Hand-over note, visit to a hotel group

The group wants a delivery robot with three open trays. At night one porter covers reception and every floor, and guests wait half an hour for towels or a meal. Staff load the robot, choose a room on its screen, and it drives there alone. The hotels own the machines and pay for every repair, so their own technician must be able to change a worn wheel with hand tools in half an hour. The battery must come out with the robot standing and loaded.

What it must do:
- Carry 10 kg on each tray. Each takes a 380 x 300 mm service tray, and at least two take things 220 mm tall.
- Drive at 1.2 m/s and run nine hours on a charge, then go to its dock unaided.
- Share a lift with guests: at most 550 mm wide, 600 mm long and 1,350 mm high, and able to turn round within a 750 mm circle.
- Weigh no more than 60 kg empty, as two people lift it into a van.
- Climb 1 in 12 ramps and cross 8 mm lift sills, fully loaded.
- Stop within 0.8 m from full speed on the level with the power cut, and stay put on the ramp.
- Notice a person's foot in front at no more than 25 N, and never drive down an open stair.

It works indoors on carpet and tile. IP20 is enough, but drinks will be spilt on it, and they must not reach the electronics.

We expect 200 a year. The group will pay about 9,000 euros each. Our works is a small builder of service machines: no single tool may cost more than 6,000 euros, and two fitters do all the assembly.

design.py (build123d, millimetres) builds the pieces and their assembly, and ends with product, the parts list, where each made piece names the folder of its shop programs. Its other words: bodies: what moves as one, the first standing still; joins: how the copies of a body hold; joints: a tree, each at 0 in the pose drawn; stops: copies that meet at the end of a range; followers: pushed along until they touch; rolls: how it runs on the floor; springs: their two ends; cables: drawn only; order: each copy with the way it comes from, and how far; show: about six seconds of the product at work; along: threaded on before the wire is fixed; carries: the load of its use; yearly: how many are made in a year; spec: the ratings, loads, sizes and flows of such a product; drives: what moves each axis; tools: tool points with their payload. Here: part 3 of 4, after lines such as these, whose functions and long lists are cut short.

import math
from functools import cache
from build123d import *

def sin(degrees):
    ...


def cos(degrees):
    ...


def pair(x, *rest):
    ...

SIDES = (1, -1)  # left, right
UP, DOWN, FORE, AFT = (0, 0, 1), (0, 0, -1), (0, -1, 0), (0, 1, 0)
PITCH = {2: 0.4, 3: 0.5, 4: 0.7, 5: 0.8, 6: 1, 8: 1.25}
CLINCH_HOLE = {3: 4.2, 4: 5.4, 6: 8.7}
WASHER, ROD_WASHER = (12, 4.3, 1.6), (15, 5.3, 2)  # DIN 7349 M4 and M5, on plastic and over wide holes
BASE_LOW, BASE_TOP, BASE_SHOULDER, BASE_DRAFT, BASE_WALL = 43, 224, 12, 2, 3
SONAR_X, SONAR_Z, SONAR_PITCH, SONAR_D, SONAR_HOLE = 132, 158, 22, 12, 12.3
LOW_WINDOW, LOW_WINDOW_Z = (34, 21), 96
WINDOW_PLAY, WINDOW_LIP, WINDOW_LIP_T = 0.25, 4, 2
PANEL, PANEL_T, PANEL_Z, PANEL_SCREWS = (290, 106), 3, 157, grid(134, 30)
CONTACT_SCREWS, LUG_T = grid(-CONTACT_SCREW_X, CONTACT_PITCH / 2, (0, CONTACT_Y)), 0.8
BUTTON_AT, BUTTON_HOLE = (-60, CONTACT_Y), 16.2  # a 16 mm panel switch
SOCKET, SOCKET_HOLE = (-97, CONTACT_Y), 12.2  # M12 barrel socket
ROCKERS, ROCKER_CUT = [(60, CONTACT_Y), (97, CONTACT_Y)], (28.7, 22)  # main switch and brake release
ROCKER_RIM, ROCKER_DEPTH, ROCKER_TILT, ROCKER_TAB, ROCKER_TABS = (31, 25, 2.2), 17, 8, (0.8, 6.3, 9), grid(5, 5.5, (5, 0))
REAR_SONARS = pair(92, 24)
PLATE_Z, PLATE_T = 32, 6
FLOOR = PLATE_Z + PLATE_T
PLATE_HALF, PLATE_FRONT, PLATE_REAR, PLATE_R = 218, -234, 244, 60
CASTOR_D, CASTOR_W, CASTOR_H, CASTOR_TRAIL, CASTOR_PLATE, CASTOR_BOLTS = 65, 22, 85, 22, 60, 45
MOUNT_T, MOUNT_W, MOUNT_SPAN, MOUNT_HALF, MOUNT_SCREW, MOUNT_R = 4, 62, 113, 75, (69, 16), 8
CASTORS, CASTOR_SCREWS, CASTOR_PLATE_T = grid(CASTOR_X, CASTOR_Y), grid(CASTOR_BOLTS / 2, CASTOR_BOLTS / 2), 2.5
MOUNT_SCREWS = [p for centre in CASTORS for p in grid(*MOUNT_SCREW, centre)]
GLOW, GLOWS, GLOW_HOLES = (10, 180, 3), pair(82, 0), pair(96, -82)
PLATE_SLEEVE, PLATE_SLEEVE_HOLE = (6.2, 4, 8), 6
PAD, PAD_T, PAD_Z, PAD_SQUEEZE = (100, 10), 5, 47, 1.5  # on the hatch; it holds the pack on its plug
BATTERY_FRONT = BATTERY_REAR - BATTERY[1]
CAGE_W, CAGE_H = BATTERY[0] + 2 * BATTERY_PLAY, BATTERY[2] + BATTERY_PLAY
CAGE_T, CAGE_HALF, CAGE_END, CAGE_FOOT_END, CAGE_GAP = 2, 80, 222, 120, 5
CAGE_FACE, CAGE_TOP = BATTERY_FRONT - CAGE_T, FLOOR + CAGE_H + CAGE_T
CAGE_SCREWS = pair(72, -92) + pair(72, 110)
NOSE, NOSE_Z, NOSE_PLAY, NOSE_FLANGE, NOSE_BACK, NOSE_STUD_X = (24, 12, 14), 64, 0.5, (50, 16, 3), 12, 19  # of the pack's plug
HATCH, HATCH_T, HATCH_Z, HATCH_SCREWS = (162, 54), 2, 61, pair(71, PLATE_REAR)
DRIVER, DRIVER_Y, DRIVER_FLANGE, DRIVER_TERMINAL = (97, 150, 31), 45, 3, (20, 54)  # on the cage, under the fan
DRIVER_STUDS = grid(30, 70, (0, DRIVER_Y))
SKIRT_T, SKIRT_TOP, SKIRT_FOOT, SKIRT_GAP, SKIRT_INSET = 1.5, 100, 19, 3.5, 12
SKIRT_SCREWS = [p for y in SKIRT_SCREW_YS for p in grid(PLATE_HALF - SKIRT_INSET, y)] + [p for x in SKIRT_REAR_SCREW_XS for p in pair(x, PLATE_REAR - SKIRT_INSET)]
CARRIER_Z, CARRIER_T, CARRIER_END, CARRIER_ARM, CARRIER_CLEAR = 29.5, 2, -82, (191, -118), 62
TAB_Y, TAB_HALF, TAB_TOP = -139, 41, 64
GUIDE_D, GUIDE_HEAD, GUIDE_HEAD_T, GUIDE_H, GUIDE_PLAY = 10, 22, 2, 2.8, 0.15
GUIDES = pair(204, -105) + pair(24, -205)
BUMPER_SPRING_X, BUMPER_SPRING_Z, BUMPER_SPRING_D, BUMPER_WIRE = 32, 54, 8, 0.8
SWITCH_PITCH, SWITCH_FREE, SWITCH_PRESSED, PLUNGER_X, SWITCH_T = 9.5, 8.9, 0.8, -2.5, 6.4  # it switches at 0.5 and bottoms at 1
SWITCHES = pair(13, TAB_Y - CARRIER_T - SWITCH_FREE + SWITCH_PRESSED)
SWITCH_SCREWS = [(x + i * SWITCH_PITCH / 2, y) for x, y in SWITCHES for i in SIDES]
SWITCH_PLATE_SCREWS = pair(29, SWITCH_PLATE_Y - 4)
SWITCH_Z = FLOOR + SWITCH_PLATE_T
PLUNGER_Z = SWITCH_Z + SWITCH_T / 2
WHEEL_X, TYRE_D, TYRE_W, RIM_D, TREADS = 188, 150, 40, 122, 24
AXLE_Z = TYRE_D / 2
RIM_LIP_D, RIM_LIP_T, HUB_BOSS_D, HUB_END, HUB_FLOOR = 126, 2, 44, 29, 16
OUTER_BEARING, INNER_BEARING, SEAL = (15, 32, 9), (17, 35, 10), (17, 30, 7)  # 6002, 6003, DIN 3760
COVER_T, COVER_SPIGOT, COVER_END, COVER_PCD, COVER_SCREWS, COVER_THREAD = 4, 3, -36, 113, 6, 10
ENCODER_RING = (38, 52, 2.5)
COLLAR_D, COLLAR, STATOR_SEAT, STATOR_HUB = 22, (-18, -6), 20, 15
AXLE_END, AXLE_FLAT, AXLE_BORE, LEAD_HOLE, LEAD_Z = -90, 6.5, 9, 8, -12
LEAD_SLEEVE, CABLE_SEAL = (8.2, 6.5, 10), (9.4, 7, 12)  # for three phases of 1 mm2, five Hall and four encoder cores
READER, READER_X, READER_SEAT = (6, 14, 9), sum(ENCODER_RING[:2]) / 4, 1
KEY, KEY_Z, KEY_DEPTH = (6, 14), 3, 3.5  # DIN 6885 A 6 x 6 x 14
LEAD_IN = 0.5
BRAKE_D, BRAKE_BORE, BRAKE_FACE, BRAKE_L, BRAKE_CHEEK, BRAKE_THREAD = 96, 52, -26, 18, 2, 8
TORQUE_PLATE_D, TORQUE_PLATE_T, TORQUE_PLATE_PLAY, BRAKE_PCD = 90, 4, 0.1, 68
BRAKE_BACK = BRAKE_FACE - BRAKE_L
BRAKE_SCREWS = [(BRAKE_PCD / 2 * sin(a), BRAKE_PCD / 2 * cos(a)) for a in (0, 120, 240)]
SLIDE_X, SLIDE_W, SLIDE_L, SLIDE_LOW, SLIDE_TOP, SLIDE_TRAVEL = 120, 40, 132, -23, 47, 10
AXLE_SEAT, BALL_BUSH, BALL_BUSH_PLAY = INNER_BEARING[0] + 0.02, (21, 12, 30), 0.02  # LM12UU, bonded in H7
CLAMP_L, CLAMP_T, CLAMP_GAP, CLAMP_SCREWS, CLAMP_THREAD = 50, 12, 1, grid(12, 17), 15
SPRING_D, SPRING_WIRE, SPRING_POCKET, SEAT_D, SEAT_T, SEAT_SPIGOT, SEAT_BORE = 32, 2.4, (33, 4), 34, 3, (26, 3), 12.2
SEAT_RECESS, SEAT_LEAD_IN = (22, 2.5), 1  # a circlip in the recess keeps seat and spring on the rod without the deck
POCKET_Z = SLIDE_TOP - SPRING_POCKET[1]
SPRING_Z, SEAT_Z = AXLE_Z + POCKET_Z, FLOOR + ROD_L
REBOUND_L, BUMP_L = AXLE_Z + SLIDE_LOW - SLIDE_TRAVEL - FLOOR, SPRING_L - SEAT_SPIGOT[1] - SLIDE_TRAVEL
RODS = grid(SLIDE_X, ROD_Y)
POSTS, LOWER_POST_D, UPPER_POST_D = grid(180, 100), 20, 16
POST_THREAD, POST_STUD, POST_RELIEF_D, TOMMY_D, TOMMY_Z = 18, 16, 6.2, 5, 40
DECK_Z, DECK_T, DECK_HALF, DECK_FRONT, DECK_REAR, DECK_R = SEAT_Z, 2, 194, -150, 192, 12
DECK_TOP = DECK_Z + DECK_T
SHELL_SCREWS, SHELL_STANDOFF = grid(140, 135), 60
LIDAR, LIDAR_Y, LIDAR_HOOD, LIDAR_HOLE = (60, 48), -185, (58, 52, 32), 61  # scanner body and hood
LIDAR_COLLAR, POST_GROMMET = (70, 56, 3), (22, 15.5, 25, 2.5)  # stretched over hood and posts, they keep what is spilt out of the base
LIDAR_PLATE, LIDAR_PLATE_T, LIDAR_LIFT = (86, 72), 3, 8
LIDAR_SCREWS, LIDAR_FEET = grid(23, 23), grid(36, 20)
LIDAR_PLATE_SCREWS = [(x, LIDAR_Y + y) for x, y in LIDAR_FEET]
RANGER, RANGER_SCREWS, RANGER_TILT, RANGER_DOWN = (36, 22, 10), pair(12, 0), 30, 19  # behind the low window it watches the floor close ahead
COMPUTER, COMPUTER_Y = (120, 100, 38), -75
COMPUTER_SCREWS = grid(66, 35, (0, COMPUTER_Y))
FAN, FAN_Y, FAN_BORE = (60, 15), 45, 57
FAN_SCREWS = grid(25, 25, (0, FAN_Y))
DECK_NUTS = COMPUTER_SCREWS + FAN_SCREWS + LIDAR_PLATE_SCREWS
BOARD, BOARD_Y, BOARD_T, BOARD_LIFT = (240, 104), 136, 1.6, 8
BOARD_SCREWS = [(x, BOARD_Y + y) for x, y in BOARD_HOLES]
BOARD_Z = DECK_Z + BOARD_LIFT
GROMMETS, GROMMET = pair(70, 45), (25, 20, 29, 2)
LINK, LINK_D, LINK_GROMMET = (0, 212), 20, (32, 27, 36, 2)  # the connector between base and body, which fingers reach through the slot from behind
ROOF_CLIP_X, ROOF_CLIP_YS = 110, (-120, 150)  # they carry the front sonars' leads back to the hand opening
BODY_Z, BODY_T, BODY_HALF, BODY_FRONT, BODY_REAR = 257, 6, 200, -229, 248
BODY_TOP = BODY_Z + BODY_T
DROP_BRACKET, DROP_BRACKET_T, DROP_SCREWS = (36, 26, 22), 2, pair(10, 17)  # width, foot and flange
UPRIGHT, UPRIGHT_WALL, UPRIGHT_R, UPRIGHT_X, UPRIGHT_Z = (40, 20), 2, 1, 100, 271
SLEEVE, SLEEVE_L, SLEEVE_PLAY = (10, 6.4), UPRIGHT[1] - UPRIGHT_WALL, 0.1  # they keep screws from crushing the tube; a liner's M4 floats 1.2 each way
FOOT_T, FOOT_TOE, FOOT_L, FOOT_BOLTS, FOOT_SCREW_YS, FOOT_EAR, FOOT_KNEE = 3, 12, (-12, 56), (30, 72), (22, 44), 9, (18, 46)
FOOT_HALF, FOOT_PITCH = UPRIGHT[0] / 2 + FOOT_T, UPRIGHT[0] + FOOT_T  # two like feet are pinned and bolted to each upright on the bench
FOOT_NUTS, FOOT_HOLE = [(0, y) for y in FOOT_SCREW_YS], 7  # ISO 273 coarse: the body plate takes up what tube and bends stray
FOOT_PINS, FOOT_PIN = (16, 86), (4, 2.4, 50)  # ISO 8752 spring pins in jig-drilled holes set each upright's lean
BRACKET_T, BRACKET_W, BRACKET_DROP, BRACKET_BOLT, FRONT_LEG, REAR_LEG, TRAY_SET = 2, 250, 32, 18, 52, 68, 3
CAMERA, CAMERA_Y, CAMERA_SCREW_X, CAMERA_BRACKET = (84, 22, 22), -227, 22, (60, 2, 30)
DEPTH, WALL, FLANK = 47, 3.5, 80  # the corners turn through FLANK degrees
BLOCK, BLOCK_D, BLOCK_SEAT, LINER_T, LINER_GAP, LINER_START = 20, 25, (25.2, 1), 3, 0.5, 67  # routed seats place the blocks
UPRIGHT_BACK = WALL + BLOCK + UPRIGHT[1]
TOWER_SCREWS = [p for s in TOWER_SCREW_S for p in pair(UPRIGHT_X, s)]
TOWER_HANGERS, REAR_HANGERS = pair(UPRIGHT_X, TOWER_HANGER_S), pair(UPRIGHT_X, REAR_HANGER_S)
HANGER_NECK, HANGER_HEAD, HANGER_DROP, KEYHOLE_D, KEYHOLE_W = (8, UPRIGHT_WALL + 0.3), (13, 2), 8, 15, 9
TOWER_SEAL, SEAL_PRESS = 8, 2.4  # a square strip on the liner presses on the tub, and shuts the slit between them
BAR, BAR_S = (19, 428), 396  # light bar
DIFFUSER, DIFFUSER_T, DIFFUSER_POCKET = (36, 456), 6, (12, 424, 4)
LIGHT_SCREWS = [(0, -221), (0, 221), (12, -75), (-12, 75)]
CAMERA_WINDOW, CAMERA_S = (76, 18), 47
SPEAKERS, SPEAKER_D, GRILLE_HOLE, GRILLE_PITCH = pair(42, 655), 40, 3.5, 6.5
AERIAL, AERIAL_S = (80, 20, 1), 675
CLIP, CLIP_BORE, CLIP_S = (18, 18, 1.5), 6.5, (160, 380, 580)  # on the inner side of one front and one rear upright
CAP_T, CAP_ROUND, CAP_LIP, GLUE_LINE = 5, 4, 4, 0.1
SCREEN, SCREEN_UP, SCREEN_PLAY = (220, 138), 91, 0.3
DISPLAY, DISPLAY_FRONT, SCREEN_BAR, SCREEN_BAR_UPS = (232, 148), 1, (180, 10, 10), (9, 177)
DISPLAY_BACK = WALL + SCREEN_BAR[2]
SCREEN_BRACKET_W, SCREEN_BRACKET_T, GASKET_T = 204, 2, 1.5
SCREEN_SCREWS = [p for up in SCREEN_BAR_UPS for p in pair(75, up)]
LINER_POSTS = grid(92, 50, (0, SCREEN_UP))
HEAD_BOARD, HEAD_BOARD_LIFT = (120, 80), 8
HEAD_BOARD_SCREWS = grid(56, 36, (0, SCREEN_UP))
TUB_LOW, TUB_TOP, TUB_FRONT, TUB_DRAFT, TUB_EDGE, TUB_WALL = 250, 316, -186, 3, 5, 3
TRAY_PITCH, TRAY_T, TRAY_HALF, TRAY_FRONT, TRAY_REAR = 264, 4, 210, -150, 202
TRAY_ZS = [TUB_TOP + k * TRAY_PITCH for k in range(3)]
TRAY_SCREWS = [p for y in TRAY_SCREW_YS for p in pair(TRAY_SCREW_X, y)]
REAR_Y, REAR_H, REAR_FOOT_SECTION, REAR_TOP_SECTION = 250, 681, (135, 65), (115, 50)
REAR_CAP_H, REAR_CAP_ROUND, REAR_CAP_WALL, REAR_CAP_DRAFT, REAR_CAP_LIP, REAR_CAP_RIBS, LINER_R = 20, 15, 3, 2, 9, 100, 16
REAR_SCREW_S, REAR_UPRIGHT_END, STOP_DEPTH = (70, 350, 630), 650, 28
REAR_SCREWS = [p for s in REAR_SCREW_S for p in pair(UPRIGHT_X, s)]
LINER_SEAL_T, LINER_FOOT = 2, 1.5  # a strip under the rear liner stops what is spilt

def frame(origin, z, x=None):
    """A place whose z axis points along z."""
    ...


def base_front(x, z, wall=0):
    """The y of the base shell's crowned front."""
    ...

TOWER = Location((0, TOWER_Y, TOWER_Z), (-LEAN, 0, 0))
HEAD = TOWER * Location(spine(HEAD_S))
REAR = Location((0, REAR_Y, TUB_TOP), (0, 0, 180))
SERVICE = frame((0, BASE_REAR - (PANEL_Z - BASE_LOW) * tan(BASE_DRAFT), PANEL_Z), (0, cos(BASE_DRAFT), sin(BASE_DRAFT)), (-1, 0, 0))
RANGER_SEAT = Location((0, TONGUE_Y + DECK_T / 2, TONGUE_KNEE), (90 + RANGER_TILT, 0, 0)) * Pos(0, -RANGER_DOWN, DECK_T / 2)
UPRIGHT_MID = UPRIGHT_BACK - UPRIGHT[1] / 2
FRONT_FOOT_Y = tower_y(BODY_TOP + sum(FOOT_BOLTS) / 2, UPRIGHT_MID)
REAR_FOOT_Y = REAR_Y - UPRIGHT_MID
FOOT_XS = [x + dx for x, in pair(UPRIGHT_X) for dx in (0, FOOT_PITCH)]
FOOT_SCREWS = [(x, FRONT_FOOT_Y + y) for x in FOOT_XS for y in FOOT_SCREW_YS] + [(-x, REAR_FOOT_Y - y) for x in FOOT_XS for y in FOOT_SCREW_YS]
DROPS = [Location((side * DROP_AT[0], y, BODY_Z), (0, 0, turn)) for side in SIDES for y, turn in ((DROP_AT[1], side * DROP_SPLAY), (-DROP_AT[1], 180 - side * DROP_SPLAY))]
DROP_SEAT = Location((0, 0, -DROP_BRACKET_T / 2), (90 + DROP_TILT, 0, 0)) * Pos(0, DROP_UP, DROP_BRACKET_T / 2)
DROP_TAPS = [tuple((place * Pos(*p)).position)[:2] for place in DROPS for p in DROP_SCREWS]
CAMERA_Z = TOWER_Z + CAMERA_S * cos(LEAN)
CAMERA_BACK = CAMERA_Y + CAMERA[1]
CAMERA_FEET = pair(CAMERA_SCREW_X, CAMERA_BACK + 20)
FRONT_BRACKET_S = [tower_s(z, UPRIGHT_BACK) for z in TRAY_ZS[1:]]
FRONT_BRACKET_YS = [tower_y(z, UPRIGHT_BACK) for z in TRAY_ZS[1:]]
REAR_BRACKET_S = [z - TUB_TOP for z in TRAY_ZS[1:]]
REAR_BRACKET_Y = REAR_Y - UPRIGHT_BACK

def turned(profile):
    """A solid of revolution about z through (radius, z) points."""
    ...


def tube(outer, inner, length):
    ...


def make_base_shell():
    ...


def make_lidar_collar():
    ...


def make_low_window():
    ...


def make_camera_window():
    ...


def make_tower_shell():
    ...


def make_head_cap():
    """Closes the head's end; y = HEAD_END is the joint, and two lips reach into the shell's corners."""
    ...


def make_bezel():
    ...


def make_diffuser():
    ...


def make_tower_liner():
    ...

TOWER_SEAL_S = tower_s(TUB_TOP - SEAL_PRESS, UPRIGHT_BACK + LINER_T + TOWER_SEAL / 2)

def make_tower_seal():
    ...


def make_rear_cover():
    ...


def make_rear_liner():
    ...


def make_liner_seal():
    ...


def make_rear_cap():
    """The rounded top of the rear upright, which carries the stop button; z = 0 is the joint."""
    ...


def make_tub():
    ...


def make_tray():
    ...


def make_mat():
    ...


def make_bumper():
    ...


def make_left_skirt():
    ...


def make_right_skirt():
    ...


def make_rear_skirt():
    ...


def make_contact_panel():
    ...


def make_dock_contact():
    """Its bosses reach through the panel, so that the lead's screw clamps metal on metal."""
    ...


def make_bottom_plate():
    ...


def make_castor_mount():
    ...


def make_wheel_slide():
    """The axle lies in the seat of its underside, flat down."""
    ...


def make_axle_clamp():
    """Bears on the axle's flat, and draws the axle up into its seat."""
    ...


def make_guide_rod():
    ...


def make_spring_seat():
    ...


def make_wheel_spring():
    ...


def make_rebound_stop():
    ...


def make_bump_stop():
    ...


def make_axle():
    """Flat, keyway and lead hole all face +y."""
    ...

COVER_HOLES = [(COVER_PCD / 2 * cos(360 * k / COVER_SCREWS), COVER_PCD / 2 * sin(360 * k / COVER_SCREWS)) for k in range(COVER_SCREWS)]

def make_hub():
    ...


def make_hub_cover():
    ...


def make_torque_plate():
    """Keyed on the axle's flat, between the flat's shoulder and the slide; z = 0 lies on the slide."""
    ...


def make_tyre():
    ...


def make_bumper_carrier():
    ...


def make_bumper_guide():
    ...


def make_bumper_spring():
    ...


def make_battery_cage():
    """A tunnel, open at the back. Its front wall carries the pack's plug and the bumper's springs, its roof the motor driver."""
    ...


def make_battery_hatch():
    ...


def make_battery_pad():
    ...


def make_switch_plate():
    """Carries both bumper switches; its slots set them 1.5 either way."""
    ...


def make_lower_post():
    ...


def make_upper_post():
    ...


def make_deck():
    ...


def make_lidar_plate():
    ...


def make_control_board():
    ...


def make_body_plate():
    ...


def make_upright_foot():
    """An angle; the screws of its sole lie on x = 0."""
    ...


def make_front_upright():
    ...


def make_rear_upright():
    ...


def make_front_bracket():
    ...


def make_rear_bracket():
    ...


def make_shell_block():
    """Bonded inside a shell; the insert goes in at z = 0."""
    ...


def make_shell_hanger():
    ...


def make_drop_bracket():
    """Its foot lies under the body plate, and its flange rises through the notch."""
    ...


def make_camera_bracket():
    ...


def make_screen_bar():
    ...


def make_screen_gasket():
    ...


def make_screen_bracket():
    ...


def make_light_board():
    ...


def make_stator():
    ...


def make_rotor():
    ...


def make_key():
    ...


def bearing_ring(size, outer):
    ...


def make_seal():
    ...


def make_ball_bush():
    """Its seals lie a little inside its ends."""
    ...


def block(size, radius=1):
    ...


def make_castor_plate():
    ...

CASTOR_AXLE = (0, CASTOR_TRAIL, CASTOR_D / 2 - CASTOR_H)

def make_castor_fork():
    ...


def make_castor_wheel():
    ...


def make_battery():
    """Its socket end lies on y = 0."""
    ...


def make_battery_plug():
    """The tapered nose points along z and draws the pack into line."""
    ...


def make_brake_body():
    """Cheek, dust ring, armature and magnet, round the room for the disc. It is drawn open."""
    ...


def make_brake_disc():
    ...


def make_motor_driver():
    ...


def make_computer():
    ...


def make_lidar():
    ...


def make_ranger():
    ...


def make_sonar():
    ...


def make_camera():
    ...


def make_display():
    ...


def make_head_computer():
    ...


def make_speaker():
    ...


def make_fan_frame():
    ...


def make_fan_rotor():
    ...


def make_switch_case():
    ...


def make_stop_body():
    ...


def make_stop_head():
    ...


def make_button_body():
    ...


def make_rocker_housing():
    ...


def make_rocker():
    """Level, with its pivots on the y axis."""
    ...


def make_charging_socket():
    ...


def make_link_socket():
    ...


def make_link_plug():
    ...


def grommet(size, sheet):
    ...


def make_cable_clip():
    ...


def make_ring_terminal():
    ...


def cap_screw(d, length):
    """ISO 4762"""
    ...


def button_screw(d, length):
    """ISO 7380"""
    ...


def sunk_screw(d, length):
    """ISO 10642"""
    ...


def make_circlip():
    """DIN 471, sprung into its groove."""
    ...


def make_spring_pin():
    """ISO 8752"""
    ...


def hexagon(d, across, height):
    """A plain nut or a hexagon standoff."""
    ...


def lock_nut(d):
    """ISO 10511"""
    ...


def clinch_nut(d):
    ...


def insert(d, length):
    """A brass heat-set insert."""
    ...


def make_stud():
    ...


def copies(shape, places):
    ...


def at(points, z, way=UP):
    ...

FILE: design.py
def outward(place, points, depth):
    """Places at (x, s) in an upright's shell, whose z looks out through the skin."""
    return [place * frame((x, depth, s), FORE) for x, s in points]


def inward(place, points, depth):
    return [place * frame((x, depth, s), AFT, (-1, 0, 0)) for x, s in points]


def within(places, inner):
    return [place * spot for place in places for spot in inner]


def across(x, points):
    """Places on the left and the right at (y, z), whose z looks outward for x > 0 and inward for x < 0."""
    return [frame((side * abs(x), y, z), (math.copysign(1, side * x), 0, 0)) for side in SIDES for y, z in points]


WHEELS = [frame((side * WHEEL_X, 0, AXLE_Z), (side, 0, 0), (0, -side, 0)) for side in SIDES]
SLIDES = at(pair(SLIDE_X, 0), AXLE_Z)
NOSE_STUDS, BUMPER_STUDS = pair(NOSE_STUD_X, BATTERY_FRONT), pair(BUMPER_SPRING_X, BATTERY_FRONT)
ROCKER_PIVOTS = within([SERVICE], at(ROCKERS, PANEL_T + ROCKER_RIM[2] / 2))
ROOF = BASE_TOP - BASE_WALL
LIDAR_PLATE_Z = DECK_TOP + LIDAR_LIFT
LIDAR_Z = LIDAR_PLATE_Z + LIDAR_PLATE_T
SONARS = [(x, base_front(x, SONAR_Z) + 1, SONAR_Z) for x in (SONAR_X, -SONAR_X)]
FEET = [Pos(x, FRONT_FOOT_Y, BODY_TOP) for x in FOOT_XS] + [Location((-x, REAR_FOOT_Y, BODY_TOP), (0, 0, 180)) for x in FOOT_XS[::-1]]
FRONT_BOLTS, FRONT_PINS, REAR_BOLTS, REAR_PINS = ([(y, BODY_TOP + z) for z in heights] for y in (FRONT_FOOT_Y, REAR_FOOT_Y) for heights in (FOOT_BOLTS, FOOT_PINS))
FRONT_BRACKET_BOLTS, REAR_BRACKET_BOLTS = ([p for s in tops for p in pair(UPRIGHT_X, s - BRACKET_BOLT)] for tops in (FRONT_BRACKET_S, REAR_BRACKET_S))
HANGERS = inward(TOWER, TOWER_HANGERS, WALL + BLOCK) + inward(REAR, REAR_HANGERS, WALL + BLOCK)
BLOCKS = inward(TOWER, TOWER_SCREWS, WALL + BLOCK) + inward(REAR, REAR_SCREWS, WALL + BLOCK) + within([SERVICE], at(PANEL_SCREWS, -BASE_WALL)) + HANGERS
RANGER_SEATS = [RANGER_SEAT, *within(DROPS, [DROP_SEAT])]
LINER_BACK, SCREEN_BRACKET_BACK = UPRIGHT_BACK + LINER_T, DISPLAY_BACK + SCREEN_BRACKET_T
LIGHT_BOARD_BACK = WALL + DIFFUSER_T + BOARD_T
STOP = REAR * Pos(0, STOP_DEPTH, REAR_H + GLUE_LINE + REAR_CAP_H)
SCREEN_MIDDLE, BAR_MIDDLE, LIGHT_INSERTS = [(0, SCREEN_UP)], [(0, BAR_S)], [(x, BAR_S + s) for x, s in LIGHT_SCREWS]

if __name__ == "__main__":
    assembly = Compound(children=[
        Pos(0, 0, PLATE_Z) * make_bottom_plate(),  # Bottom plate-1
        *copies(make_castor_mount(), at(CASTORS, FLOOR)),  # Castor mount
        *copies(cap_screw(5, 10), at(MOUNT_SCREWS, FLOOR + MOUNT_T)),  # Mount screw
        *copies(make_castor_plate(), at(CASTORS, CASTOR_H)),  # Castor plate
        *copies(make_castor_fork(), at(CASTORS, CASTOR_H)),  # Castor fork
        *copies(make_castor_wheel(), within(at(CASTORS, CASTOR_H), [frame(CASTOR_AXLE, (1, 0, 0))])),  # Castor wheel
        *copies(clinch_nut(6), within(at(CASTORS, CASTOR_H), at(CASTOR_SCREWS, MOUNT_T))),  # Castor nut
        *copies(button_screw(6, 12), within(at(CASTORS, CASTOR_H), at(CASTOR_SCREWS, -CASTOR_PLATE_T, DOWN))),  # Castor screw
        *copies(make_wheel_slide(), SLIDES),  # Wheel slide
        *copies(make_ball_bush(), [Pos(x, y, AXLE_Z + z) for x, y in RODS for z in (SLIDE_LOW, POCKET_Z - BALL_BUSH[2])]),  # Ball bush
        *copies(make_axle_clamp(), within(SLIDES, [Pos(0, 0, -AXLE_FLAT)])),  # Axle clamp
        *copies(cap_screw(6, 25), within(SLIDES, at(CLAMP_SCREWS, -AXLE_FLAT - CLAMP_T, DOWN))),  # Clamp screw
        *copies(make_axle(), WHEELS),  # Axle
        *copies(make_key(), within(WHEELS, [Pos(0, STATOR_SEAT / 2 - KEY_DEPTH, KEY_Z)])),  # Stator key
        *copies(tube(*LEAD_SLEEVE), within(WHEELS, [frame((0, AXLE_BORE / 2 - 1, LEAD_Z), AFT)])),  # Lead sleeve
        *copies(tube(*CABLE_SEAL), within(WHEELS, [Pos(0, 0, AXLE_END - 2)])),  # Cable seal
        *copies(make_stator(), WHEELS),  # Stator
        *copies(block(READER), within(WHEELS, [Pos(READER_X, 0, COLLAR[1] + READER_SEAT - READER[2])])),  # Encoder reader
        *copies(tube(ENCODER_RING[1], ENCODER_RING[0], ENCODER_RING[2]), within(WHEELS, [Pos(0, 0, COLLAR[0])])),  # Encoder ring
        *copies(bearing_ring(OUTER_BEARING, False), within(WHEELS, [Pos(0, 0, HUB_FLOOR)])),  # Hub bearing inner
        *copies(bearing_ring(OUTER_BEARING, True), within(WHEELS, [Pos(0, 0, HUB_FLOOR)])),  # Hub bearing outer
        *copies(bearing_ring(INNER_BEARING, False), within(WHEELS, [Pos(0, 0, COLLAR[0] - INNER_BEARING[2])])),  # Cover bearing inner
        *copies(bearing_ring(INNER_BEARING, True), within(WHEELS, [Pos(0, 0, COLLAR[0] - INNER_BEARING[2])])),  # Cover bearing outer
        *copies(make_seal(), within(WHEELS, [Pos(0, 0, COVER_END + LEAD_IN)])),  # Shaft seal
        *copies(make_rotor(), WHEELS),  # Rotor
        *copies(make_hub(), WHEELS),  # Hub
        *copies(make_hub_cover(), WHEELS),  # Hub cover
        *copies(button_screw(4, 12), within(WHEELS, at(COVER_HOLES, -TYRE_W / 2 - COVER_T, DOWN))),  # Cover screw
        *copies(make_tyre(), WHEELS),  # Tyre
        *copies(make_brake_body(), within(WHEELS, [Pos(0, 0, BRAKE_FACE)])),  # Brake body
        *copies(make_brake_disc(), within(WHEELS, [Pos(0, 0, BRAKE_FACE)])),  # Brake disc
        *copies(make_torque_plate(), within(WHEELS, [Pos(0, 0, BRAKE_BACK - TORQUE_PLATE_T)])),  # Torque plate
        *copies(sunk_screw(4, 10), within(WHEELS, at(BRAKE_SCREWS, BRAKE_BACK - TORQUE_PLATE_T, DOWN))),  # Brake screw
        *copies(make_guide_rod(), at(RODS, FLOOR)),  # Guide rod
        *copies(tube(*ROD_WASHER), at(RODS, PLATE_Z, DOWN)),  # Rod washer
        *copies(button_screw(5, 12), at(RODS, PLATE_Z - ROD_WASHER[2], DOWN) + at(RODS, DECK_TOP)),  # Rod screw
        *copies(make_spring_seat(), at(RODS, SEAT_Z)),  # Spring seat
        *copies(make_circlip(), at(RODS, SEAT_Z - SEAT_RECESS[1])),  # Rod circlip
        *copies(make_wheel_spring(), at(RODS, SPRING_Z)),  # Wheel spring
        *copies(make_bump_stop(), at(RODS, SEAT_Z - SEAT_T - SEAT_SPIGOT[1] - BUMP_L)),  # Bump stop
        *copies(make_rebound_stop(), at(RODS, FLOOR)),  # Rebound stop
        Pos() * make_bumper(),  # Bumper-1
        Pos() * make_bumper_carrier(),  # Bumper carrier-1

        *copies(make_bumper_guide(), at(GUIDES, PLATE_Z)),  # Bumper guide
        *copies(button_screw(5, 10), at(GUIDES, PLATE_Z - GUIDE_H - GUIDE_HEAD_T, DOWN)),  # Guide screw
        *copies(make_bumper_spring(), at(pair(BUMPER_SPRING_X, TAB_Y), BUMPER_SPRING_Z, AFT)),  # Bumper spring
        *copies(make_stud(), at(BUMPER_STUDS, BUMPER_SPRING_Z, FORE) + at(pair(BUMPER_SPRING_X, TAB_Y - CARRIER_T), BUMPER_SPRING_Z, AFT)),  # Spring stud
        Pos(0, 0, FLOOR) * make_switch_plate(),  # Switch plate-1
        *copies(button_screw(4, 10), at(SWITCH_PLATE_SCREWS, SWITCH_Z)),  # Switch plate screw
        *copies(make_switch_case(), at(SWITCHES, SWITCH_Z)),  # Bumper switch
        *copies(turned([(0, 0), (0.6, 0), (1, 0.4), (1, 2.8), (0, 2.8)]), at([(x + PLUNGER_X, TAB_Y - CARRIER_T) for x, _ in SWITCHES], PLUNGER_Z, FORE)),  # Switch plunger
        *copies(cap_screw(2, 10), at(SWITCH_SCREWS, SWITCH_Z + SWITCH_T)),  # Switch screw
        Pos(0, 0, FLOOR) * make_battery_cage(),  # Battery cage-1
        *copies(button_screw(4, 6), at(CAGE_SCREWS, FLOOR + CAGE_T)),  # Cage screw
        *copies(make_stud(), at(NOSE_STUDS, NOSE_Z, FORE) + at(DRIVER_STUDS, FLOOR + CAGE_H)),  # Cage stud
        *copies(lock_nut(4), at(pair(NOSE_STUD_X, CAGE_FACE - NOSE_FLANGE[2]), NOSE_Z, FORE) + at(DRIVER_STUDS, CAGE_TOP + DRIVER_FLANGE)),  # Cage nut
        frame((0, CAGE_FACE, NOSE_Z), AFT) * make_battery_plug(),  # Battery plug-1
        Pos(0, BATTERY_FRONT, FLOOR) * make_battery(),  # Battery-1
        frame((0, PLATE_REAR, PAD_Z), FORE) * make_battery_pad(),  # Battery pad-1
        frame((0, PLATE_REAR, HATCH_Z), AFT) * make_battery_hatch(),  # Battery hatch-1
        *copies(clinch_nut(4), at([(x, y - SKIRT_T) for x, y in HATCH_SCREWS], HATCH_Z, FORE)),  # Hatch nut
        *copies(button_screw(4, 8), at([(x, y + HATCH_T) for x, y in HATCH_SCREWS], HATCH_Z, AFT)),  # Hatch screw
        Pos(0, DRIVER_Y, CAGE_TOP) * make_motor_driver(),  # Motor driver-1
        *copies(block(GLOW), at(GLOWS, PLATE_Z, DOWN)),  # Underglow strip
        *copies(tube(*PLATE_SLEEVE), at(GLOW_HOLES, PLATE_Z - 1)),  # Plate sleeve
        Pos(0, 0, FLOOR) * make_left_skirt(),  # Left skirt-1
        Pos(0, 0, FLOOR) * make_right_skirt(),  # Right skirt-1
        Pos(0, 0, FLOOR) * make_rear_skirt(),  # Rear skirt-1
        *copies(button_screw(4, 6), at(SKIRT_SCREWS, FLOOR + SKIRT_T)),  # Skirt screw
        *copies(make_lower_post(), at(POSTS, FLOOR)),  # Lower post
        *copies(make_upper_post(), at(POSTS, DECK_TOP)),  # Upper post
        *copies(button_screw(8, 20), at(POSTS, PLATE_Z, DOWN) + at(POSTS, BODY_TOP)),  # Post screw
        Pos(0, 0, DECK_Z) * make_deck(),  # Deck-1
        *copies(clinch_nut(4), at(DECK_NUTS, DECK_Z, DOWN)),  # Deck nut
        *copies(grommet(GROMMET, DECK_T), at(GROMMETS, DECK_Z)),  # Grommet
        *copies(tube(CLINCH_HOLE[3], 3, BOARD_LIFT), at(BOARD_SCREWS, DECK_Z)),  # Board standoff
        Pos(0, BOARD_Y, BOARD_Z) * make_control_board(),  # Control board-1
        *copies(button_screw(3, 6), at(BOARD_SCREWS, BOARD_Z + BOARD_T)),  # Board screw
        Pos(0, COMPUTER_Y, DECK_TOP) * make_computer(),  # Navigation computer-1
        *copies(button_screw(4, 8), at(COMPUTER_SCREWS, DECK_TOP + 2)),  # Computer screw
        Pos(0, FAN_Y, DECK_TOP) * make_fan_frame(),  # Fan frame-1
        Pos(0, FAN_Y, DECK_TOP) * make_fan_rotor(),  # Fan rotor-1
        *copies(button_screw(4, 20), at(FAN_SCREWS, DECK_TOP + FAN[1])),  # Fan screw
        Pos(0, LIDAR_Y, LIDAR_PLATE_Z) * make_lidar_plate(),  # Lidar plate-1
        Pos(0, LIDAR_Y, LIDAR_Z) * make_lidar(),  # Lidar-1
        *copies(button_screw(3, 8), within([Pos(0, LIDAR_Y)], at(LIDAR_SCREWS, LIDAR_PLATE_Z, DOWN))),  # Lidar screw
        *copies(tube(8, 4.3, LIDAR_LIFT), at(LIDAR_PLATE_SCREWS, DECK_TOP)),  # Lidar spacer
        *copies(button_screw(4, 16), at(LIDAR_PLATE_SCREWS, LIDAR_Z)),  # Lidar plate screw
        *copies(make_ranger(), RANGER_SEATS),  # Infrared ranger
        *copies(button_screw(3, 6), within(RANGER_SEATS[:1], at(RANGER_SCREWS, -DECK_T, DOWN)) + within(RANGER_SEATS[1:], at(RANGER_SCREWS, -DROP_BRACKET_T, DOWN))),  # Ranger screw
        *copies(hexagon(4, 7, SHELL_STANDOFF), at(SHELL_SCREWS, DECK_TOP)),  # Shell standoff
        *copies(button_screw(4, 10), at(SHELL_SCREWS, DECK_Z, DOWN) + at(SHELL_SCREWS, BASE_TOP + WASHER[2])),  # Shell screw
        Pos() * make_base_shell(),  # Base shell-1
        Pos(*LINK, ROOF) * grommet(LINK_GROMMET, BASE_WALL),  # Link grommet-1
        *copies(grommet(POST_GROMMET, BASE_WALL), at(POSTS, ROOF)),  # Post grommet
        Pos(0, LIDAR_Y, BASE_TOP) * make_lidar_collar(),  # Lidar collar-1
        *copies(make_sonar(), [frame(p, FORE) for p in SONARS] + within([SERVICE], at(REAR_SONARS, PANEL_T - 1))),  # Sonar
        frame((0, base_front(LOW_WINDOW[0] / 2 + WINDOW_LIP, LOW_WINDOW_Z, BASE_WALL), LOW_WINDOW_Z), (0, -cos(BASE_DRAFT), sin(BASE_DRAFT))) * make_low_window(),  # Low window-1
        SERVICE * make_contact_panel(),  # Contact panel-1
        *copies(make_dock_contact(), within([SERVICE], at([(0, y) for _, y in CONTACT_SCREWS[:2]], PANEL_T))),  # Dock contact
        *copies(tube(*WASHER), within([SERVICE], at(CONTACT_SCREWS, 0, DOWN)) + at(SHELL_SCREWS, BASE_TOP) + within([SERVICE], at(PANEL_SCREWS, PANEL_T))),  # Shell washer
        *copies(button_screw(4, 16), within([SERVICE], at(PANEL_SCREWS, PANEL_T + WASHER[2]))),  # Panel screw
        *copies(make_ring_terminal(), within([SERVICE], at(CONTACT_SCREWS[:2], -WASHER[2], DOWN))),  # Ring terminal
        *copies(button_screw(4, 8), within([SERVICE], at(CONTACT_SCREWS[:2], -WASHER[2] - LUG_T, DOWN) + at(CONTACT_SCREWS[2:], -WASHER[2], DOWN))),  # Contact screw
        SERVICE * Pos(*BUTTON_AT, PANEL_T) * make_button_body(),  # Push button-1
        SERVICE * Pos(*BUTTON_AT, PANEL_T) * turned([(0, -3), (6, -3), (6, 2.3), (0, 2.3)]),  # Button cap-1
        SERVICE * frame((*BUTTON_AT, 0), DOWN) * hexagon(16, 18, 3),  # Button nut-1
        *copies(make_rocker_housing(), within([SERVICE], at(ROCKERS, PANEL_T))),  # Rocker switch
        *copies(make_rocker(), within(ROCKER_PIVOTS, [Rot(0, -ROCKER_TILT, 0)])),  # Rocker
        SERVICE * Pos(*SOCKET, PANEL_T) * make_charging_socket(),  # Charging socket-1
        SERVICE * frame((*SOCKET, 0), DOWN) * hexagon(12, 14, 4),  # Socket nut-1
        Pos(0, 0, BODY_Z) * make_body_plate(),  # Body plate-1
        Pos(*LINK, BODY_Z) * make_link_socket(),  # Body socket-1
        Pos(*LINK, BODY_Z) * make_link_plug(),  # Body plug-1
        Pos(*LINK, BODY_TOP) * hexagon(LINK_D, 26, 4),  # Body socket nut-1
        *copies(make_upright_foot(), FEET),  # Upright foot
        *copies(button_screw(6, 16), at(FOOT_SCREWS, BODY_Z, DOWN)),  # Foot screw
        *copies(clinch_nut(6), within(FEET, at(FOOT_NUTS, FOOT_T))),  # Foot nut
        *copies(make_front_upright(), within([TOWER], at(pair(UPRIGHT_X, UPRIGHT_MID), 0))),  # Front upright
        *copies(make_rear_upright(), within([REAR], at(pair(UPRIGHT_X, UPRIGHT_MID), 0))),  # Rear upright
        *copies(make_spring_pin(), across(UPRIGHT_X + FOOT_PIN[2] / 2, FRONT_PINS) + across(UPRIGHT_X + FOOT_PIN[2] / 2, REAR_PINS)),  # Upright pin
        *copies(button_screw(6, 55), across(UPRIGHT_X + FOOT_HALF, FRONT_BOLTS) + across(UPRIGHT_X + FOOT_HALF, REAR_BOLTS)),  # Upright bolt
        *copies(lock_nut(6), across(FOOT_HALF - UPRIGHT_X, FRONT_BOLTS) + across(FOOT_HALF - UPRIGHT_X, REAR_BOLTS)),  # Upright nut
        *copies(make_cable_clip(), within([TOWER, REAR], [frame((UPRIGHT_X - UPRIGHT[0] / 2, UPRIGHT_MID, s), (-1, 0, 0)) for s in CLIP_S])),  # Cable clip
        *copies(make_cable_clip(), at([p for y in ROOF_CLIP_YS for p in pair(ROOF_CLIP_X, y)], ROOF, DOWN)),  # Roof clip
        Pos(0, CAMERA_BACK, BODY_TOP) * make_camera_bracket(),  # Camera bracket-1
        frame((0, CAMERA_BACK, CAMERA_Z), FORE) * make_camera(),  # Depth camera-1
        *copies(button_screw(3, 6), at(pair(CAMERA_SCREW_X, CAMERA_BACK + CAMERA_BRACKET[1]), CAMERA_Z, AFT)),  # Camera screw
        *copies(button_screw(4, 8), at(CAMERA_FEET, BODY_TOP + CAMERA_BRACKET[1])),  # Camera bracket screw
        *copies(make_drop_bracket(), DROPS),  # Drop bracket
        *copies(button_screw(4, 8), at(DROP_TAPS, BODY_Z - DROP_BRACKET_T, DOWN)),  # Drop bracket screw
        *copies(hexagon(4, 7, TUB_TOP - TUB_WALL - BODY_TOP), at(TRAY_SCREWS, BODY_TOP)),  # Tub standoff
        *copies(button_screw(4, 12), at(TRAY_SCREWS, BODY_Z, DOWN)),  # Standoff screw
        Pos() * make_tub(),  # Tub-1
        *copies(make_front_bracket(), [Pos(0, y, z) for y, z in zip(FRONT_BRACKET_YS, TRAY_ZS[1:])]),  # Front tray bracket
        *copies(make_rear_bracket(), [Location((0, REAR_BRACKET_Y, z), (0, 0, 180)) for z in TRAY_ZS[1:]]),  # Rear tray bracket
        *copies(tube(*WASHER), [p for z in TRAY_ZS[1:] for p in at(TRAY_SCREWS, z - BRACKET_T, DOWN)]),  # Tray washer
        *copies(lock_nut(4), [p for z in TRAY_ZS[1:] for p in at(TRAY_SCREWS, z - BRACKET_T - WASHER[2], DOWN)]),  # Tray nut
        *copies(button_screw(6, 30), inward(TOWER, FRONT_BRACKET_BOLTS, UPRIGHT_BACK + BRACKET_T) + inward(REAR, REAR_BRACKET_BOLTS, UPRIGHT_BACK + BRACKET_T)),  # Bracket bolt
        *copies(tube(*SLEEVE, SLEEVE_L), inward(TOWER, FRONT_BRACKET_BOLTS, WALL + BLOCK) + inward(REAR, REAR_BRACKET_BOLTS, WALL + BLOCK)),  # Bracket sleeve
        *copies(lock_nut(6), outward(TOWER, FRONT_BRACKET_BOLTS, WALL + BLOCK) + outward(REAR, REAR_BRACKET_BOLTS, WALL + BLOCK)),  # Bracket nut
        *copies(make_tray(), [Pos(0, 0, z) for z in TRAY_ZS]),  # Tray
        *copies(sunk_screw(4, 16), at(TRAY_SCREWS, TUB_TOP + TRAY_T)),  # Bottom tray screw
        *copies(sunk_screw(4, 16), [p for z in TRAY_ZS[1:] for p in at(TRAY_SCREWS, z + TRAY_T)]),  # Tray screw
        *copies(make_mat(), [Pos(0, 0, z + TRAY_T) for z in TRAY_ZS]),  # Mat
        TOWER * make_tower_shell(),  # Tower shell-1
        TOWER * make_tower_liner(),  # Tower liner-1
        TOWER * Pos(0, LINER_BACK + TOWER_SEAL / 2, TOWER_SEAL_S + TOWER_SEAL / 2) * make_tower_seal(),  # Tower seal-1
        TOWER * Pos(0, GLUE_LINE) * make_head_cap(),  # Head cap-1
        *copies(make_shell_block(), BLOCKS),  # Shell block
        *copies(insert(4, 8), BLOCKS),  # Block insert
        *copies(make_shell_hanger(), HANGERS),  # Shell hanger
        *copies(button_screw(4, 12), within(HANGERS, [Pos(0, 0, HANGER_NECK[1] + HANGER_HEAD[1])])),  # Hanger screw
        *copies(tube(*SLEEVE, SLEEVE_L), outward(TOWER, TOWER_SCREWS, UPRIGHT_BACK) + outward(REAR, REAR_SCREWS, UPRIGHT_BACK)),  # Liner sleeve
        *copies(tube(*WASHER), inward(TOWER, TOWER_SCREWS, LINER_BACK) + inward(REAR, REAR_SCREWS, LINER_BACK)),  # Liner washer
        *copies(button_screw(4, 30), inward(TOWER, TOWER_SCREWS, LINER_BACK + WASHER[2]) + inward(REAR, REAR_SCREWS, LINER_BACK + WASHER[2])),  # Liner screw
        *copies(make_camera_window(), outward(TOWER, [(0, CAMERA_S)], WALL)),  # Camera window
        *copies(make_diffuser(), outward(TOWER, BAR_MIDDLE, WALL)),  # Light bar diffuser
        *copies(make_light_board(), outward(TOWER, BAR_MIDDLE, LIGHT_BOARD_BACK)),  # Light board
        *copies(insert(3, 4), inward(TOWER, LIGHT_INSERTS, WALL + DIFFUSER_T)),  # Diffuser insert
        *copies(button_screw(3, 6), inward(TOWER, LIGHT_INSERTS, LIGHT_BOARD_BACK)),  # Light board screw
        *copies(block(AERIAL), inward(TOWER, [(0, AERIAL_S)], WALL)),  # Aerial
        *copies(make_speaker(), outward(TOWER, SPEAKERS, UPRIGHT_BACK)),  # Speaker
        *copies(make_bezel(), outward(HEAD, SCREEN_MIDDLE, 0)),  # Screen bezel
        *copies(make_screen_gasket(), inward(HEAD, SCREEN_MIDDLE, 0)),  # Screen gasket
        *copies(make_display(), outward(HEAD, SCREEN_MIDDLE, 0)),  # Touch display
        *copies(make_screen_bar(), inward(HEAD, [(0, up) for up in SCREEN_BAR_UPS], WALL)),  # Screen bar
        *copies(insert(3, 4), inward(HEAD, SCREEN_SCREWS, DISPLAY_BACK)),  # Bar insert
        *copies(make_screen_bracket(), inward(HEAD, [(0, 0)], DISPLAY_BACK)),  # Screen bracket
        *copies(button_screw(3, 6), inward(HEAD, SCREEN_SCREWS, SCREEN_BRACKET_BACK)),  # Screen screw
        *copies(tube(CLINCH_HOLE[3], 3, HEAD_BOARD_LIFT), inward(HEAD, HEAD_BOARD_SCREWS, DISPLAY_BACK)),  # Head standoff
        *copies(make_head_computer(), inward(HEAD, SCREEN_MIDDLE, DISPLAY_BACK + HEAD_BOARD_LIFT)),  # Screen computer
        *copies(button_screw(3, 6), inward(HEAD, HEAD_BOARD_SCREWS, DISPLAY_BACK + HEAD_BOARD_LIFT + BOARD_T)),  # Head board screw
        *copies(tube(CLINCH_HOLE[3], 3, UPRIGHT_BACK - DISPLAY_BACK), inward(HEAD, LINER_POSTS, DISPLAY_BACK)),  # Liner post
        *copies(button_screw(3, 8), inward(HEAD, LINER_POSTS, LINER_BACK)),  # Head screw
        REAR * make_rear_cover(),  # Rear cover-1
        *copies(make_rear_liner(), outward(REAR, [(0, 0)], LINER_BACK)),  # Rear liner
        REAR * Pos(0, UPRIGHT_BACK + LINER_T / 2, LINER_FOOT - LINER_SEAL_T) * make_liner_seal(),  # Liner seal-1
        REAR * Pos(0, 0, REAR_H + GLUE_LINE) * make_rear_cap(),  # Rear cap-1
        STOP * make_stop_body(),  # Stop button-1
        STOP * make_stop_head(),  # Stop head-1
        STOP * frame((0, 0, -REAR_CAP_WALL), DOWN) * tube(20, 16, 4),  # Stop nut-1
    ])


# The product

def names(piece, first, last=None):
    """Copies 1 to first, or first to last."""
    return [f"{piece}-{k}" for k in (range(first, last + 1) if last else range(1, first + 1))]


def share(piece, each, k):
    """The kth lot of copies, counted from 1."""
    return names(piece, each * (k - 1) + 1, each * k)


def point(place, *local):
    return list((place * Pos(*local)).position)


def way(place, direction):
    return list((place * Pos(direction)).position - place.position)


def made(material, finish, **more):
    return {"material": material, "finish": finish, **more}


def bought(name, material, finish, grams, **more):
    return {"bought": name, "material": material, "finish": finish, "grams": grams, **more}


def thread(d, start, end, male=False, pitch=None):
    return {"male": male, "d": d, "pitch": pitch or PITCH[d], "from": list(start), "to": list(end)}


def holes(d, points, depth):
    return [thread(d, (x, y, 0), (x, y, depth)) for x, y in points]


def fine(d, start, end, male=False):
    return [thread(d, (0, 0, start), (0, 0, end), male, 1)]


def standoff(length):
    return bought(f"brass hexagon pillar M4 x {length}, tapped at both ends", "brass", "brass", length / 3,
                  threads=[thread(4, (0, 0, 0), (0, 0, 10)), thread(4, (0, 0, length), (0, 0, length - 10))])


def washer(size, finish):
    outer, bore, t = size
    return bought(f"thick washer DIN 7349 M{round(bore)}, {outer} x {t}, {finish}", "mild steel", finish, round(0.0062 * (outer ** 2 - bore ** 2) * t, 1))


STEEL, ALLOY, SHEET_ALLOY = "mild steel S235", "aluminium 6061-T6", "aluminium 5052-H32"
WHITE, BLACK, ZINC = "#eef0ee paint", "black paint", "zinc steel"
MOTOR = "frameless outer-rotor brushless motor 104 x 24, 24 V 90 W, 5.6 N m, 0.8 N m/A, 0.6 ohm, Hall sensors"
BRAKE_UNIT = "slim spring-applied disc brake 96 x 18, 4 N m, 24 V, 16 W to open and 2 W to hold, with economiser"
ENCODER = "magnetic encoder ring and reader 52, 4096 steps"
CASTOR = "swivel castor, top plate 60 x 60, 65 x 22 polyurethane, 50 kg"
SWITCH = "snap-action microswitch with pin plunger 19.8 x 10.2 x 6.4, 5 A"
FAN_UNIT = "axial fan 60 x 60 x 15, 12 V 1.6 W, 28 m3/h"
BUTTON = "stainless push button M16, momentary, 3 A"
ROCKER_UNIT = "snap-in two-pole rocker switch, on-off, 16 A at 30 V, for a 3 mm panel"
SOCKET_UNIT = "DC barrel socket, panel 5.5 x 2.5, M12, 30 V 5 A"
LINK_UNIT = "keyed round connector M20, 24 poles, 5 A, potted to IP67"
STOP_UNIT = "emergency stop switch M16 with 30 mm mushroom head, turn to release, 2 NC"

MADE = {
    "Bottom plate": made(STEEL, BLACK), "Castor mount": made(STEEL, ZINC), "Guide rod": made("hardened shaft steel", "ground steel"),
    "Wheel slide": made(ALLOY, "aluminium"), "Axle clamp": made(ALLOY, "aluminium"), "Axle": made("steel C45", "steel"),
    "Hub": made(ALLOY, "black anodised"), "Hub cover": made(ALLOY, "black anodised"), "Tyre": made("rubber NR", "black rubber"),
    "Spring seat": made(ALLOY, "aluminium"), "Wheel spring": made("spring steel", "steel"),
    "Bump stop": made("rubber NR", "black rubber"), "Rebound stop": made("rubber NR", "black rubber"),
    "Bumper": made("rubber EPDM", "black rubber"), "Bumper carrier": made(STEEL, BLACK), "Bumper guide": made("acetal (POM)", "black plastic"),
    "Bumper spring": made("spring steel", "steel"), "Battery cage": made(STEEL, ZINC), "Battery hatch": made(STEEL, BLACK),
    "Switch plate": made(STEEL, ZINC),
    "Battery pad": made("foam", "dark grey foam"), "Liner seal": made("foam", "black foam"),
    "Left skirt": made(STEEL, BLACK), "Right skirt": made(STEEL, BLACK), "Rear skirt": made(STEEL, BLACK),
    "Lower post": made("free-cutting steel 11SMnPb30", ZINC),
    "Upper post": made("free-cutting steel 11SMnPb30", "blackened steel", threads=[thread(8, (0, 0, -DECK_T), (0, 0, -POST_STUD), True)]),
    "Deck": made(STEEL, ZINC), "Lidar plate": made(SHEET_ALLOY, "aluminium"), "Control board": made("FR4", "green"),
    "Base shell": made("ABS", WHITE), "Low window": made("PC", "#0c0c10 plastic"), "Contact panel": made("ABS", "black plastic"),
    "Dock contact": made("brass C360", "nickel"), "Body plate": made(SHEET_ALLOY, BLACK), "Upright foot": made(STEEL, ZINC),
    "Front upright": made("aluminium 6063-T6", "aluminium"), "Rear upright": made("aluminium 6063-T6", "aluminium"),
    "Camera bracket": made(STEEL, ZINC), "Tub": made("ABS", WHITE), "Front tray bracket": made(STEEL, BLACK), "Rear tray bracket": made(STEEL, BLACK),
    "Tray": made(SHEET_ALLOY, "#2b2326 paint"), "Mat": made("silicone", "#b8642f plastic"),
    "Tower shell": made("ABS", WHITE), "Tower liner": made("ABS", "black plastic"), "Head cap": made("PA12", WHITE),
    "Shell block": made("ABS", "white plastic"), "Camera window": made("PC", "#0c0c10 plastic"),
    "Light bar diffuser": made("PC", "#1e9bff plastic"), "Light board": made("FR4", "white"),
    "Screen bezel": made("ABS", WHITE), "Screen gasket": made("foam", "black foam"), "Screen bar": made("ABS", "white plastic"),
    "Screen bracket": made(SHEET_ALLOY, "aluminium"),
    "Rear cover": made("ABS", WHITE), "Rear liner": made("ABS", "black plastic"), "Rear cap": made("ABS", WHITE),
    "Torque plate": made(STEEL, ZINC), "Drop bracket": made(STEEL, BLACK), "Shell hanger": made("free-cutting steel 11SMnPb30", ZINC),
    "Tower seal": made("foam", "black foam"), "Lidar collar": made("rubber EPDM", "black rubber"),
}

UNITS = {
    "Castor plate": bought(CASTOR, ZINC, ZINC, 105), "Castor fork": bought(CASTOR, ZINC, ZINC, 140), "Castor wheel": bought(CASTOR, "polyurethane", "grey", 65),
    "Ball bush": bought("linear ball bush 12 x 21 x 30, standard, 410 N", "bearing steel", "ground steel", 32),
    "Upright pin": bought("slotted spring pin ISO 8752 4 x 50, heavy duty, 11.24 kN", "spring steel", "oiled spring steel", 2.9),
    "Stator key": bought("round-ended shaft key 6 x 6 x 14 to DIN 6885", "steel C45", "steel", 3.6),
    "Lead sleeve": bought("silicone cable bush 8.2 x 6.5 x 10", "silicone rubber", "black rubber", 0.2),
    "Plate sleeve": bought("silicone cable bush 6.2 x 4 x 8", "silicone rubber", "black rubber", 0.2),
    "Cable seal": bought("silicone cable bush 9.4 x 7 x 12", "silicone rubber", "black rubber", 0.4),
    "Stator": bought(MOTOR, "electrical steel and copper", "copper", 760), "Rotor": bought(MOTOR, "steel and neodymium magnets", "steel", 270),
    "Encoder reader": bought(ENCODER, "pbt", "black plastic", 3), "Encoder ring": bought(ENCODER, "bonded ferrite", "dark grey", 10),
    "Shaft seal": bought("rotary shaft seal 17 x 30 x 7, type A, nbr", "rubber", "black rubber", 7.4),
    "Bumper switch": bought(SWITCH, "pbt", "black plastic", 1.6), "Switch plunger": bought(SWITCH, "pbt", "red plastic", 0.02),
    "Battery": bought("slide-in lithium-ion battery pack 7S8P 25.9 V 28 Ah with protection board, thermistor and grip", "cells in an abs case", "blue plastic", 3300),
    "Battery plug": bought("blind-mate blade plug for the battery pack, 40 A, with lead", "pa66", "black plastic", 14),
    "Brake body": bought(BRAKE_UNIT, "steel and copper", ZINC, 520, threads=[thread(4, (x, y, -BRAKE_L), (x, y, BRAKE_THREAD - BRAKE_L)) for x, y in BRAKE_SCREWS]),
    "Brake disc": bought(BRAKE_UNIT, "friction lining", "dark grey", 25),
    "Rod circlip": bought("shaft circlip DIN 471 12 x 1, groove 11.5 x 1.1", "spring steel", "blackened spring steel", 0.5),
    "Motor driver": bought("two-channel hub motor servo driver 12 to 36 V, 2 x 15 A, CAN, with stop input and separate logic supply", "aluminium", "black paint", 430),
    "Underglow strip": bought("blue LED strip 12 V 1 W in a self-adhesive channel, 180 long", "pc", "#1e60ff plastic", 8),
    "Grommet": bought("open rubber grommet 20 x 25 x 29 for 2 mm sheet", "rubber", "black rubber", 3),
    "Link grommet": bought("open rubber grommet 27 x 32 x 36 for 3 mm sheet", "rubber", "black rubber", 5),
    "Post grommet": bought("open rubber grommet 15.5 x 22 x 25 for 3 mm sheet", "rubber", "black rubber", 2.5),
    "Navigation computer": bought("fanless box computer 9 to 36 V 15 W with ignition input, RS-232, USB and two Ethernet ports", "aluminium", "dark grey paint", 650),
    "Fan frame": bought(FAN_UNIT, "pbt", "black plastic", 24), "Fan rotor": bought(FAN_UNIT, "pbt", "dark grey plastic", 17),
    "Lidar": bought("2D lidar scanner 60 x 60 x 80, 240 degrees, 10 m, 12 V 3 W, Ethernet", "pc", "black plastic", 160, threads=holes(3, LIDAR_SCREWS, 7)),
    "Lidar spacer": bought("aluminium spacer 8 x 4.3 x 8", "aluminium", "aluminium", 0.8),
    "Infrared ranger": bought("infrared time-of-flight sensor, 8 m, 100 readings a second, I2C, 5 V 0.4 W", "abs", "black plastic", 10, threads=holes(3, RANGER_SCREWS, 6)),
    "Shell standoff": standoff(SHELL_STANDOFF), "Tub standoff": standoff(TUB_TOP - TUB_WALL - BODY_TOP),
    "Sonar": bought("ultrasonic sensor with two 12 mm transducers, 5 V 0.1 W", "abs", "black plastic", 14),
    "Shell washer": washer(WASHER, ZINC), "Rod washer": washer(ROD_WASHER, ZINC), "Tray washer": washer(WASHER, "blackened steel"), "Liner washer": washer(WASHER, "blackened steel"),
    "Ring terminal": bought("insulated ring terminal M4 for 2.5 mm2", "copper", "blue plastic", 0.9),
    "Push button": bought(BUTTON, "stainless steel 304", "stainless steel", 14, threads=fine(16, 0, -15, True)),
    "Button cap": bought(BUTTON, "stainless steel 304", "stainless steel", 2.3), "Button nut": bought(BUTTON, "brass", "nickel", 2.4, threads=fine(16, 0, 3)),
    "Rocker switch": bought(ROCKER_UNIT, "pa66", "black plastic", 10.9), "Rocker": bought(ROCKER_UNIT, "pa66", "black plastic", 3.6),
    "Charging socket": bought(SOCKET_UNIT, "pa6", "black plastic", 2.6, threads=fine(12, 0, -14, True)), "Socket nut": bought(SOCKET_UNIT, "brass", "nickel", 2, threads=fine(12, 0, 4)),
    "Body socket": bought(LINK_UNIT, "zinc", "nickel", 22, threads=fine(LINK_D, 0, BODY_T + 8, True)), "Body plug": bought(LINK_UNIT, "pa6", "black plastic", 25),
    "Body socket nut": bought(LINK_UNIT, "brass", "nickel", 8, threads=fine(LINK_D, 0, 4)),
    **{name: bought("steel spacer sleeve 10 x 6.4 x 18", ZINC, ZINC, 6.5) for name in ("Bracket sleeve", "Liner sleeve")},
    "Depth camera": bought("stereo depth camera 84 x 22 x 22, USB 5 V 2 W", "aluminium", "dark grey", 65, threads=holes(3, pair(CAMERA_SCREW_X, 0), 6)),
    **{name: bought("self-adhesive nylon cable clip 18 x 18 for 4 to 6 mm", "pa66", "black plastic", 0.8) for name in ("Cable clip", "Roof clip")},
    "Aerial": bought("self-adhesive Wi-Fi and 4G antenna 80 x 20", "polyimide", "black plastic", 2),
    "Speaker": bought("flat loudspeaker 40 mm, 8 ohm, 2 W", ZINC, ZINC, 11),
    "Touch display": bought("10.1 inch touch display with cover glass, 12 V 4 W", "glass", "#26365e plastic", 480),
    "Screen computer": bought("Android computer module with amplifier, radio and heat sink, 12 V 5 W", "FR4", "green", 110),
    "Stop button": bought(STOP_UNIT, "pa6", "yellow plastic", 10, threads=fine(16, -0.5, -9.5, True)),
    "Stop head": bought(STOP_UNIT, "pa6", "red plastic", 6), "Stop nut": bought(STOP_UNIT, "pa6", "grey plastic", 1.5, threads=fine(16, 0, 4)),
}

# Screws in the chassis, the guide rods, the hub covers, the brakes and the uprights' feet carry a dry thread-locking patch, which their names leave out
STANDARD = {
    "BEARING 6002": ["Hub bearing inner", "Hub bearing outer"], "BEARING 6003": ["Cover bearing inner", "Cover bearing outer"],
    "ISO4762 M2x10": ["Switch screw"], "ISO4762 M5x10": ["Mount screw"], "ISO4762 M6x25": ["Clamp screw"],
    "ISO7380 M3x6": ["Board screw", "Ranger screw", "Camera screw", "Screen screw", "Head board screw", "Light board screw"], "ISO7380 M3x8": ["Lidar screw", "Head screw"],
    "ISO7380 M4x6": ["Skirt screw", "Cage screw"], "ISO7380 M4x8": ["Hatch screw", "Computer screw", "Contact screw", "Camera bracket screw", "Drop bracket screw"],
    "ISO7380 M4x10": ["Shell screw", "Switch plate screw"], "ISO7380 M4x12": ["Cover screw", "Standoff screw", "Hanger screw"], "ISO7380 M4x16": ["Lidar plate screw", "Panel screw"],
    "ISO7380 M4x20": ["Fan screw"], "ISO7380 M4x30": ["Liner screw"], "ISO7380 M5x10": ["Guide screw"], "ISO7380 M5x12": ["Rod screw"],
    "ISO7380 M6x12": ["Castor screw"], "ISO7380 M6x16": ["Foot screw"], "ISO7380 M6x30": ["Bracket bolt"], "ISO7380 M6x55": ["Upright bolt"],
    "ISO7380 M8x20": ["Post screw"], "ISO10642 M4x10": ["Brake screw"], "ISO10642 M4x16": ["Tray screw", "Bottom tray screw"],
    "ISO10511 M4": ["Cage nut", "Tray nut"], "ISO10511 M6": ["Upright nut", "Bracket nut"],
    "CLINCH M4": ["Deck nut", "Hatch nut"], "CLINCH M6": ["Castor nut", "Foot nut"], "STUD M4x12": ["Spring stud", "Cage stud"],
    "STANDOFF M3x8": ["Board standoff", "Head standoff"], "STANDOFF M3x30": ["Liner post"],
    "INSERT M3x4": ["Bar insert", "Diffuser insert"], "INSERT M4x8": ["Block insert"],
}
ON_LINERS = ("Liner screw", "Head screw", "Bracket bolt", "Tray nut")  # black, like the faces they sit on

HANDS = {1: "left", 2: "right"}
CORNERS = {1: "front left", 2: "rear left", 3: "front right", 4: "rear right"}
UPRIGHTS = ["Front upright-1", "Front upright-2", "Rear upright-2", "Rear upright-1"]  # in the order of their feet
ROCKER_NAMES = {1: "main switch", 2: "release switch"}
SLIDE_PIECES = ["Wheel slide", "Axle clamp", "Axle", "Stator key", "Lead sleeve", "Cable seal", "Stator", "Encoder reader", "Hub bearing inner", "Cover bearing inner", "Brake body", "Torque plate"]
WHEEL_PIECES = ["Hub", "Hub cover", "Tyre", "Rotor", "Encoder ring", "Shaft seal", "Hub bearing outer", "Cover bearing outer", "Brake disc"]
WHEEL_JOINS = [("Axle", "Stator", "glue"), ("Axle", "Stator key", "glue"), ("Stator", "Encoder reader", "glue"), ("Hub", "Rotor", "glue"), ("Hub", "Tyre", "glue"),
               ("Hub", "Hub bearing outer", "press"), ("Hub cover", "Cover bearing outer", "press"), ("Hub cover", "Shaft seal", "press"), ("Hub cover", "Encoder ring", "glue"),
               ("Axle", "Lead sleeve", "press"), ("Axle", "Cable seal", "press")]


def joined(base, others, how):
    return [[other, base, how] for other in others]


def put(what, source=None, travel=None):
    what = what if isinstance(what, list) else [what]
    return {"put": what, "from": list(source), "travel": travel} if source else {"put": what}


def moved(what, *path):
    return {"put": what if isinstance(what, list) else [what], "path": [list(move) for move in path]}


def group(name, *steps):
    return {"group": name, "steps": list(steps)}
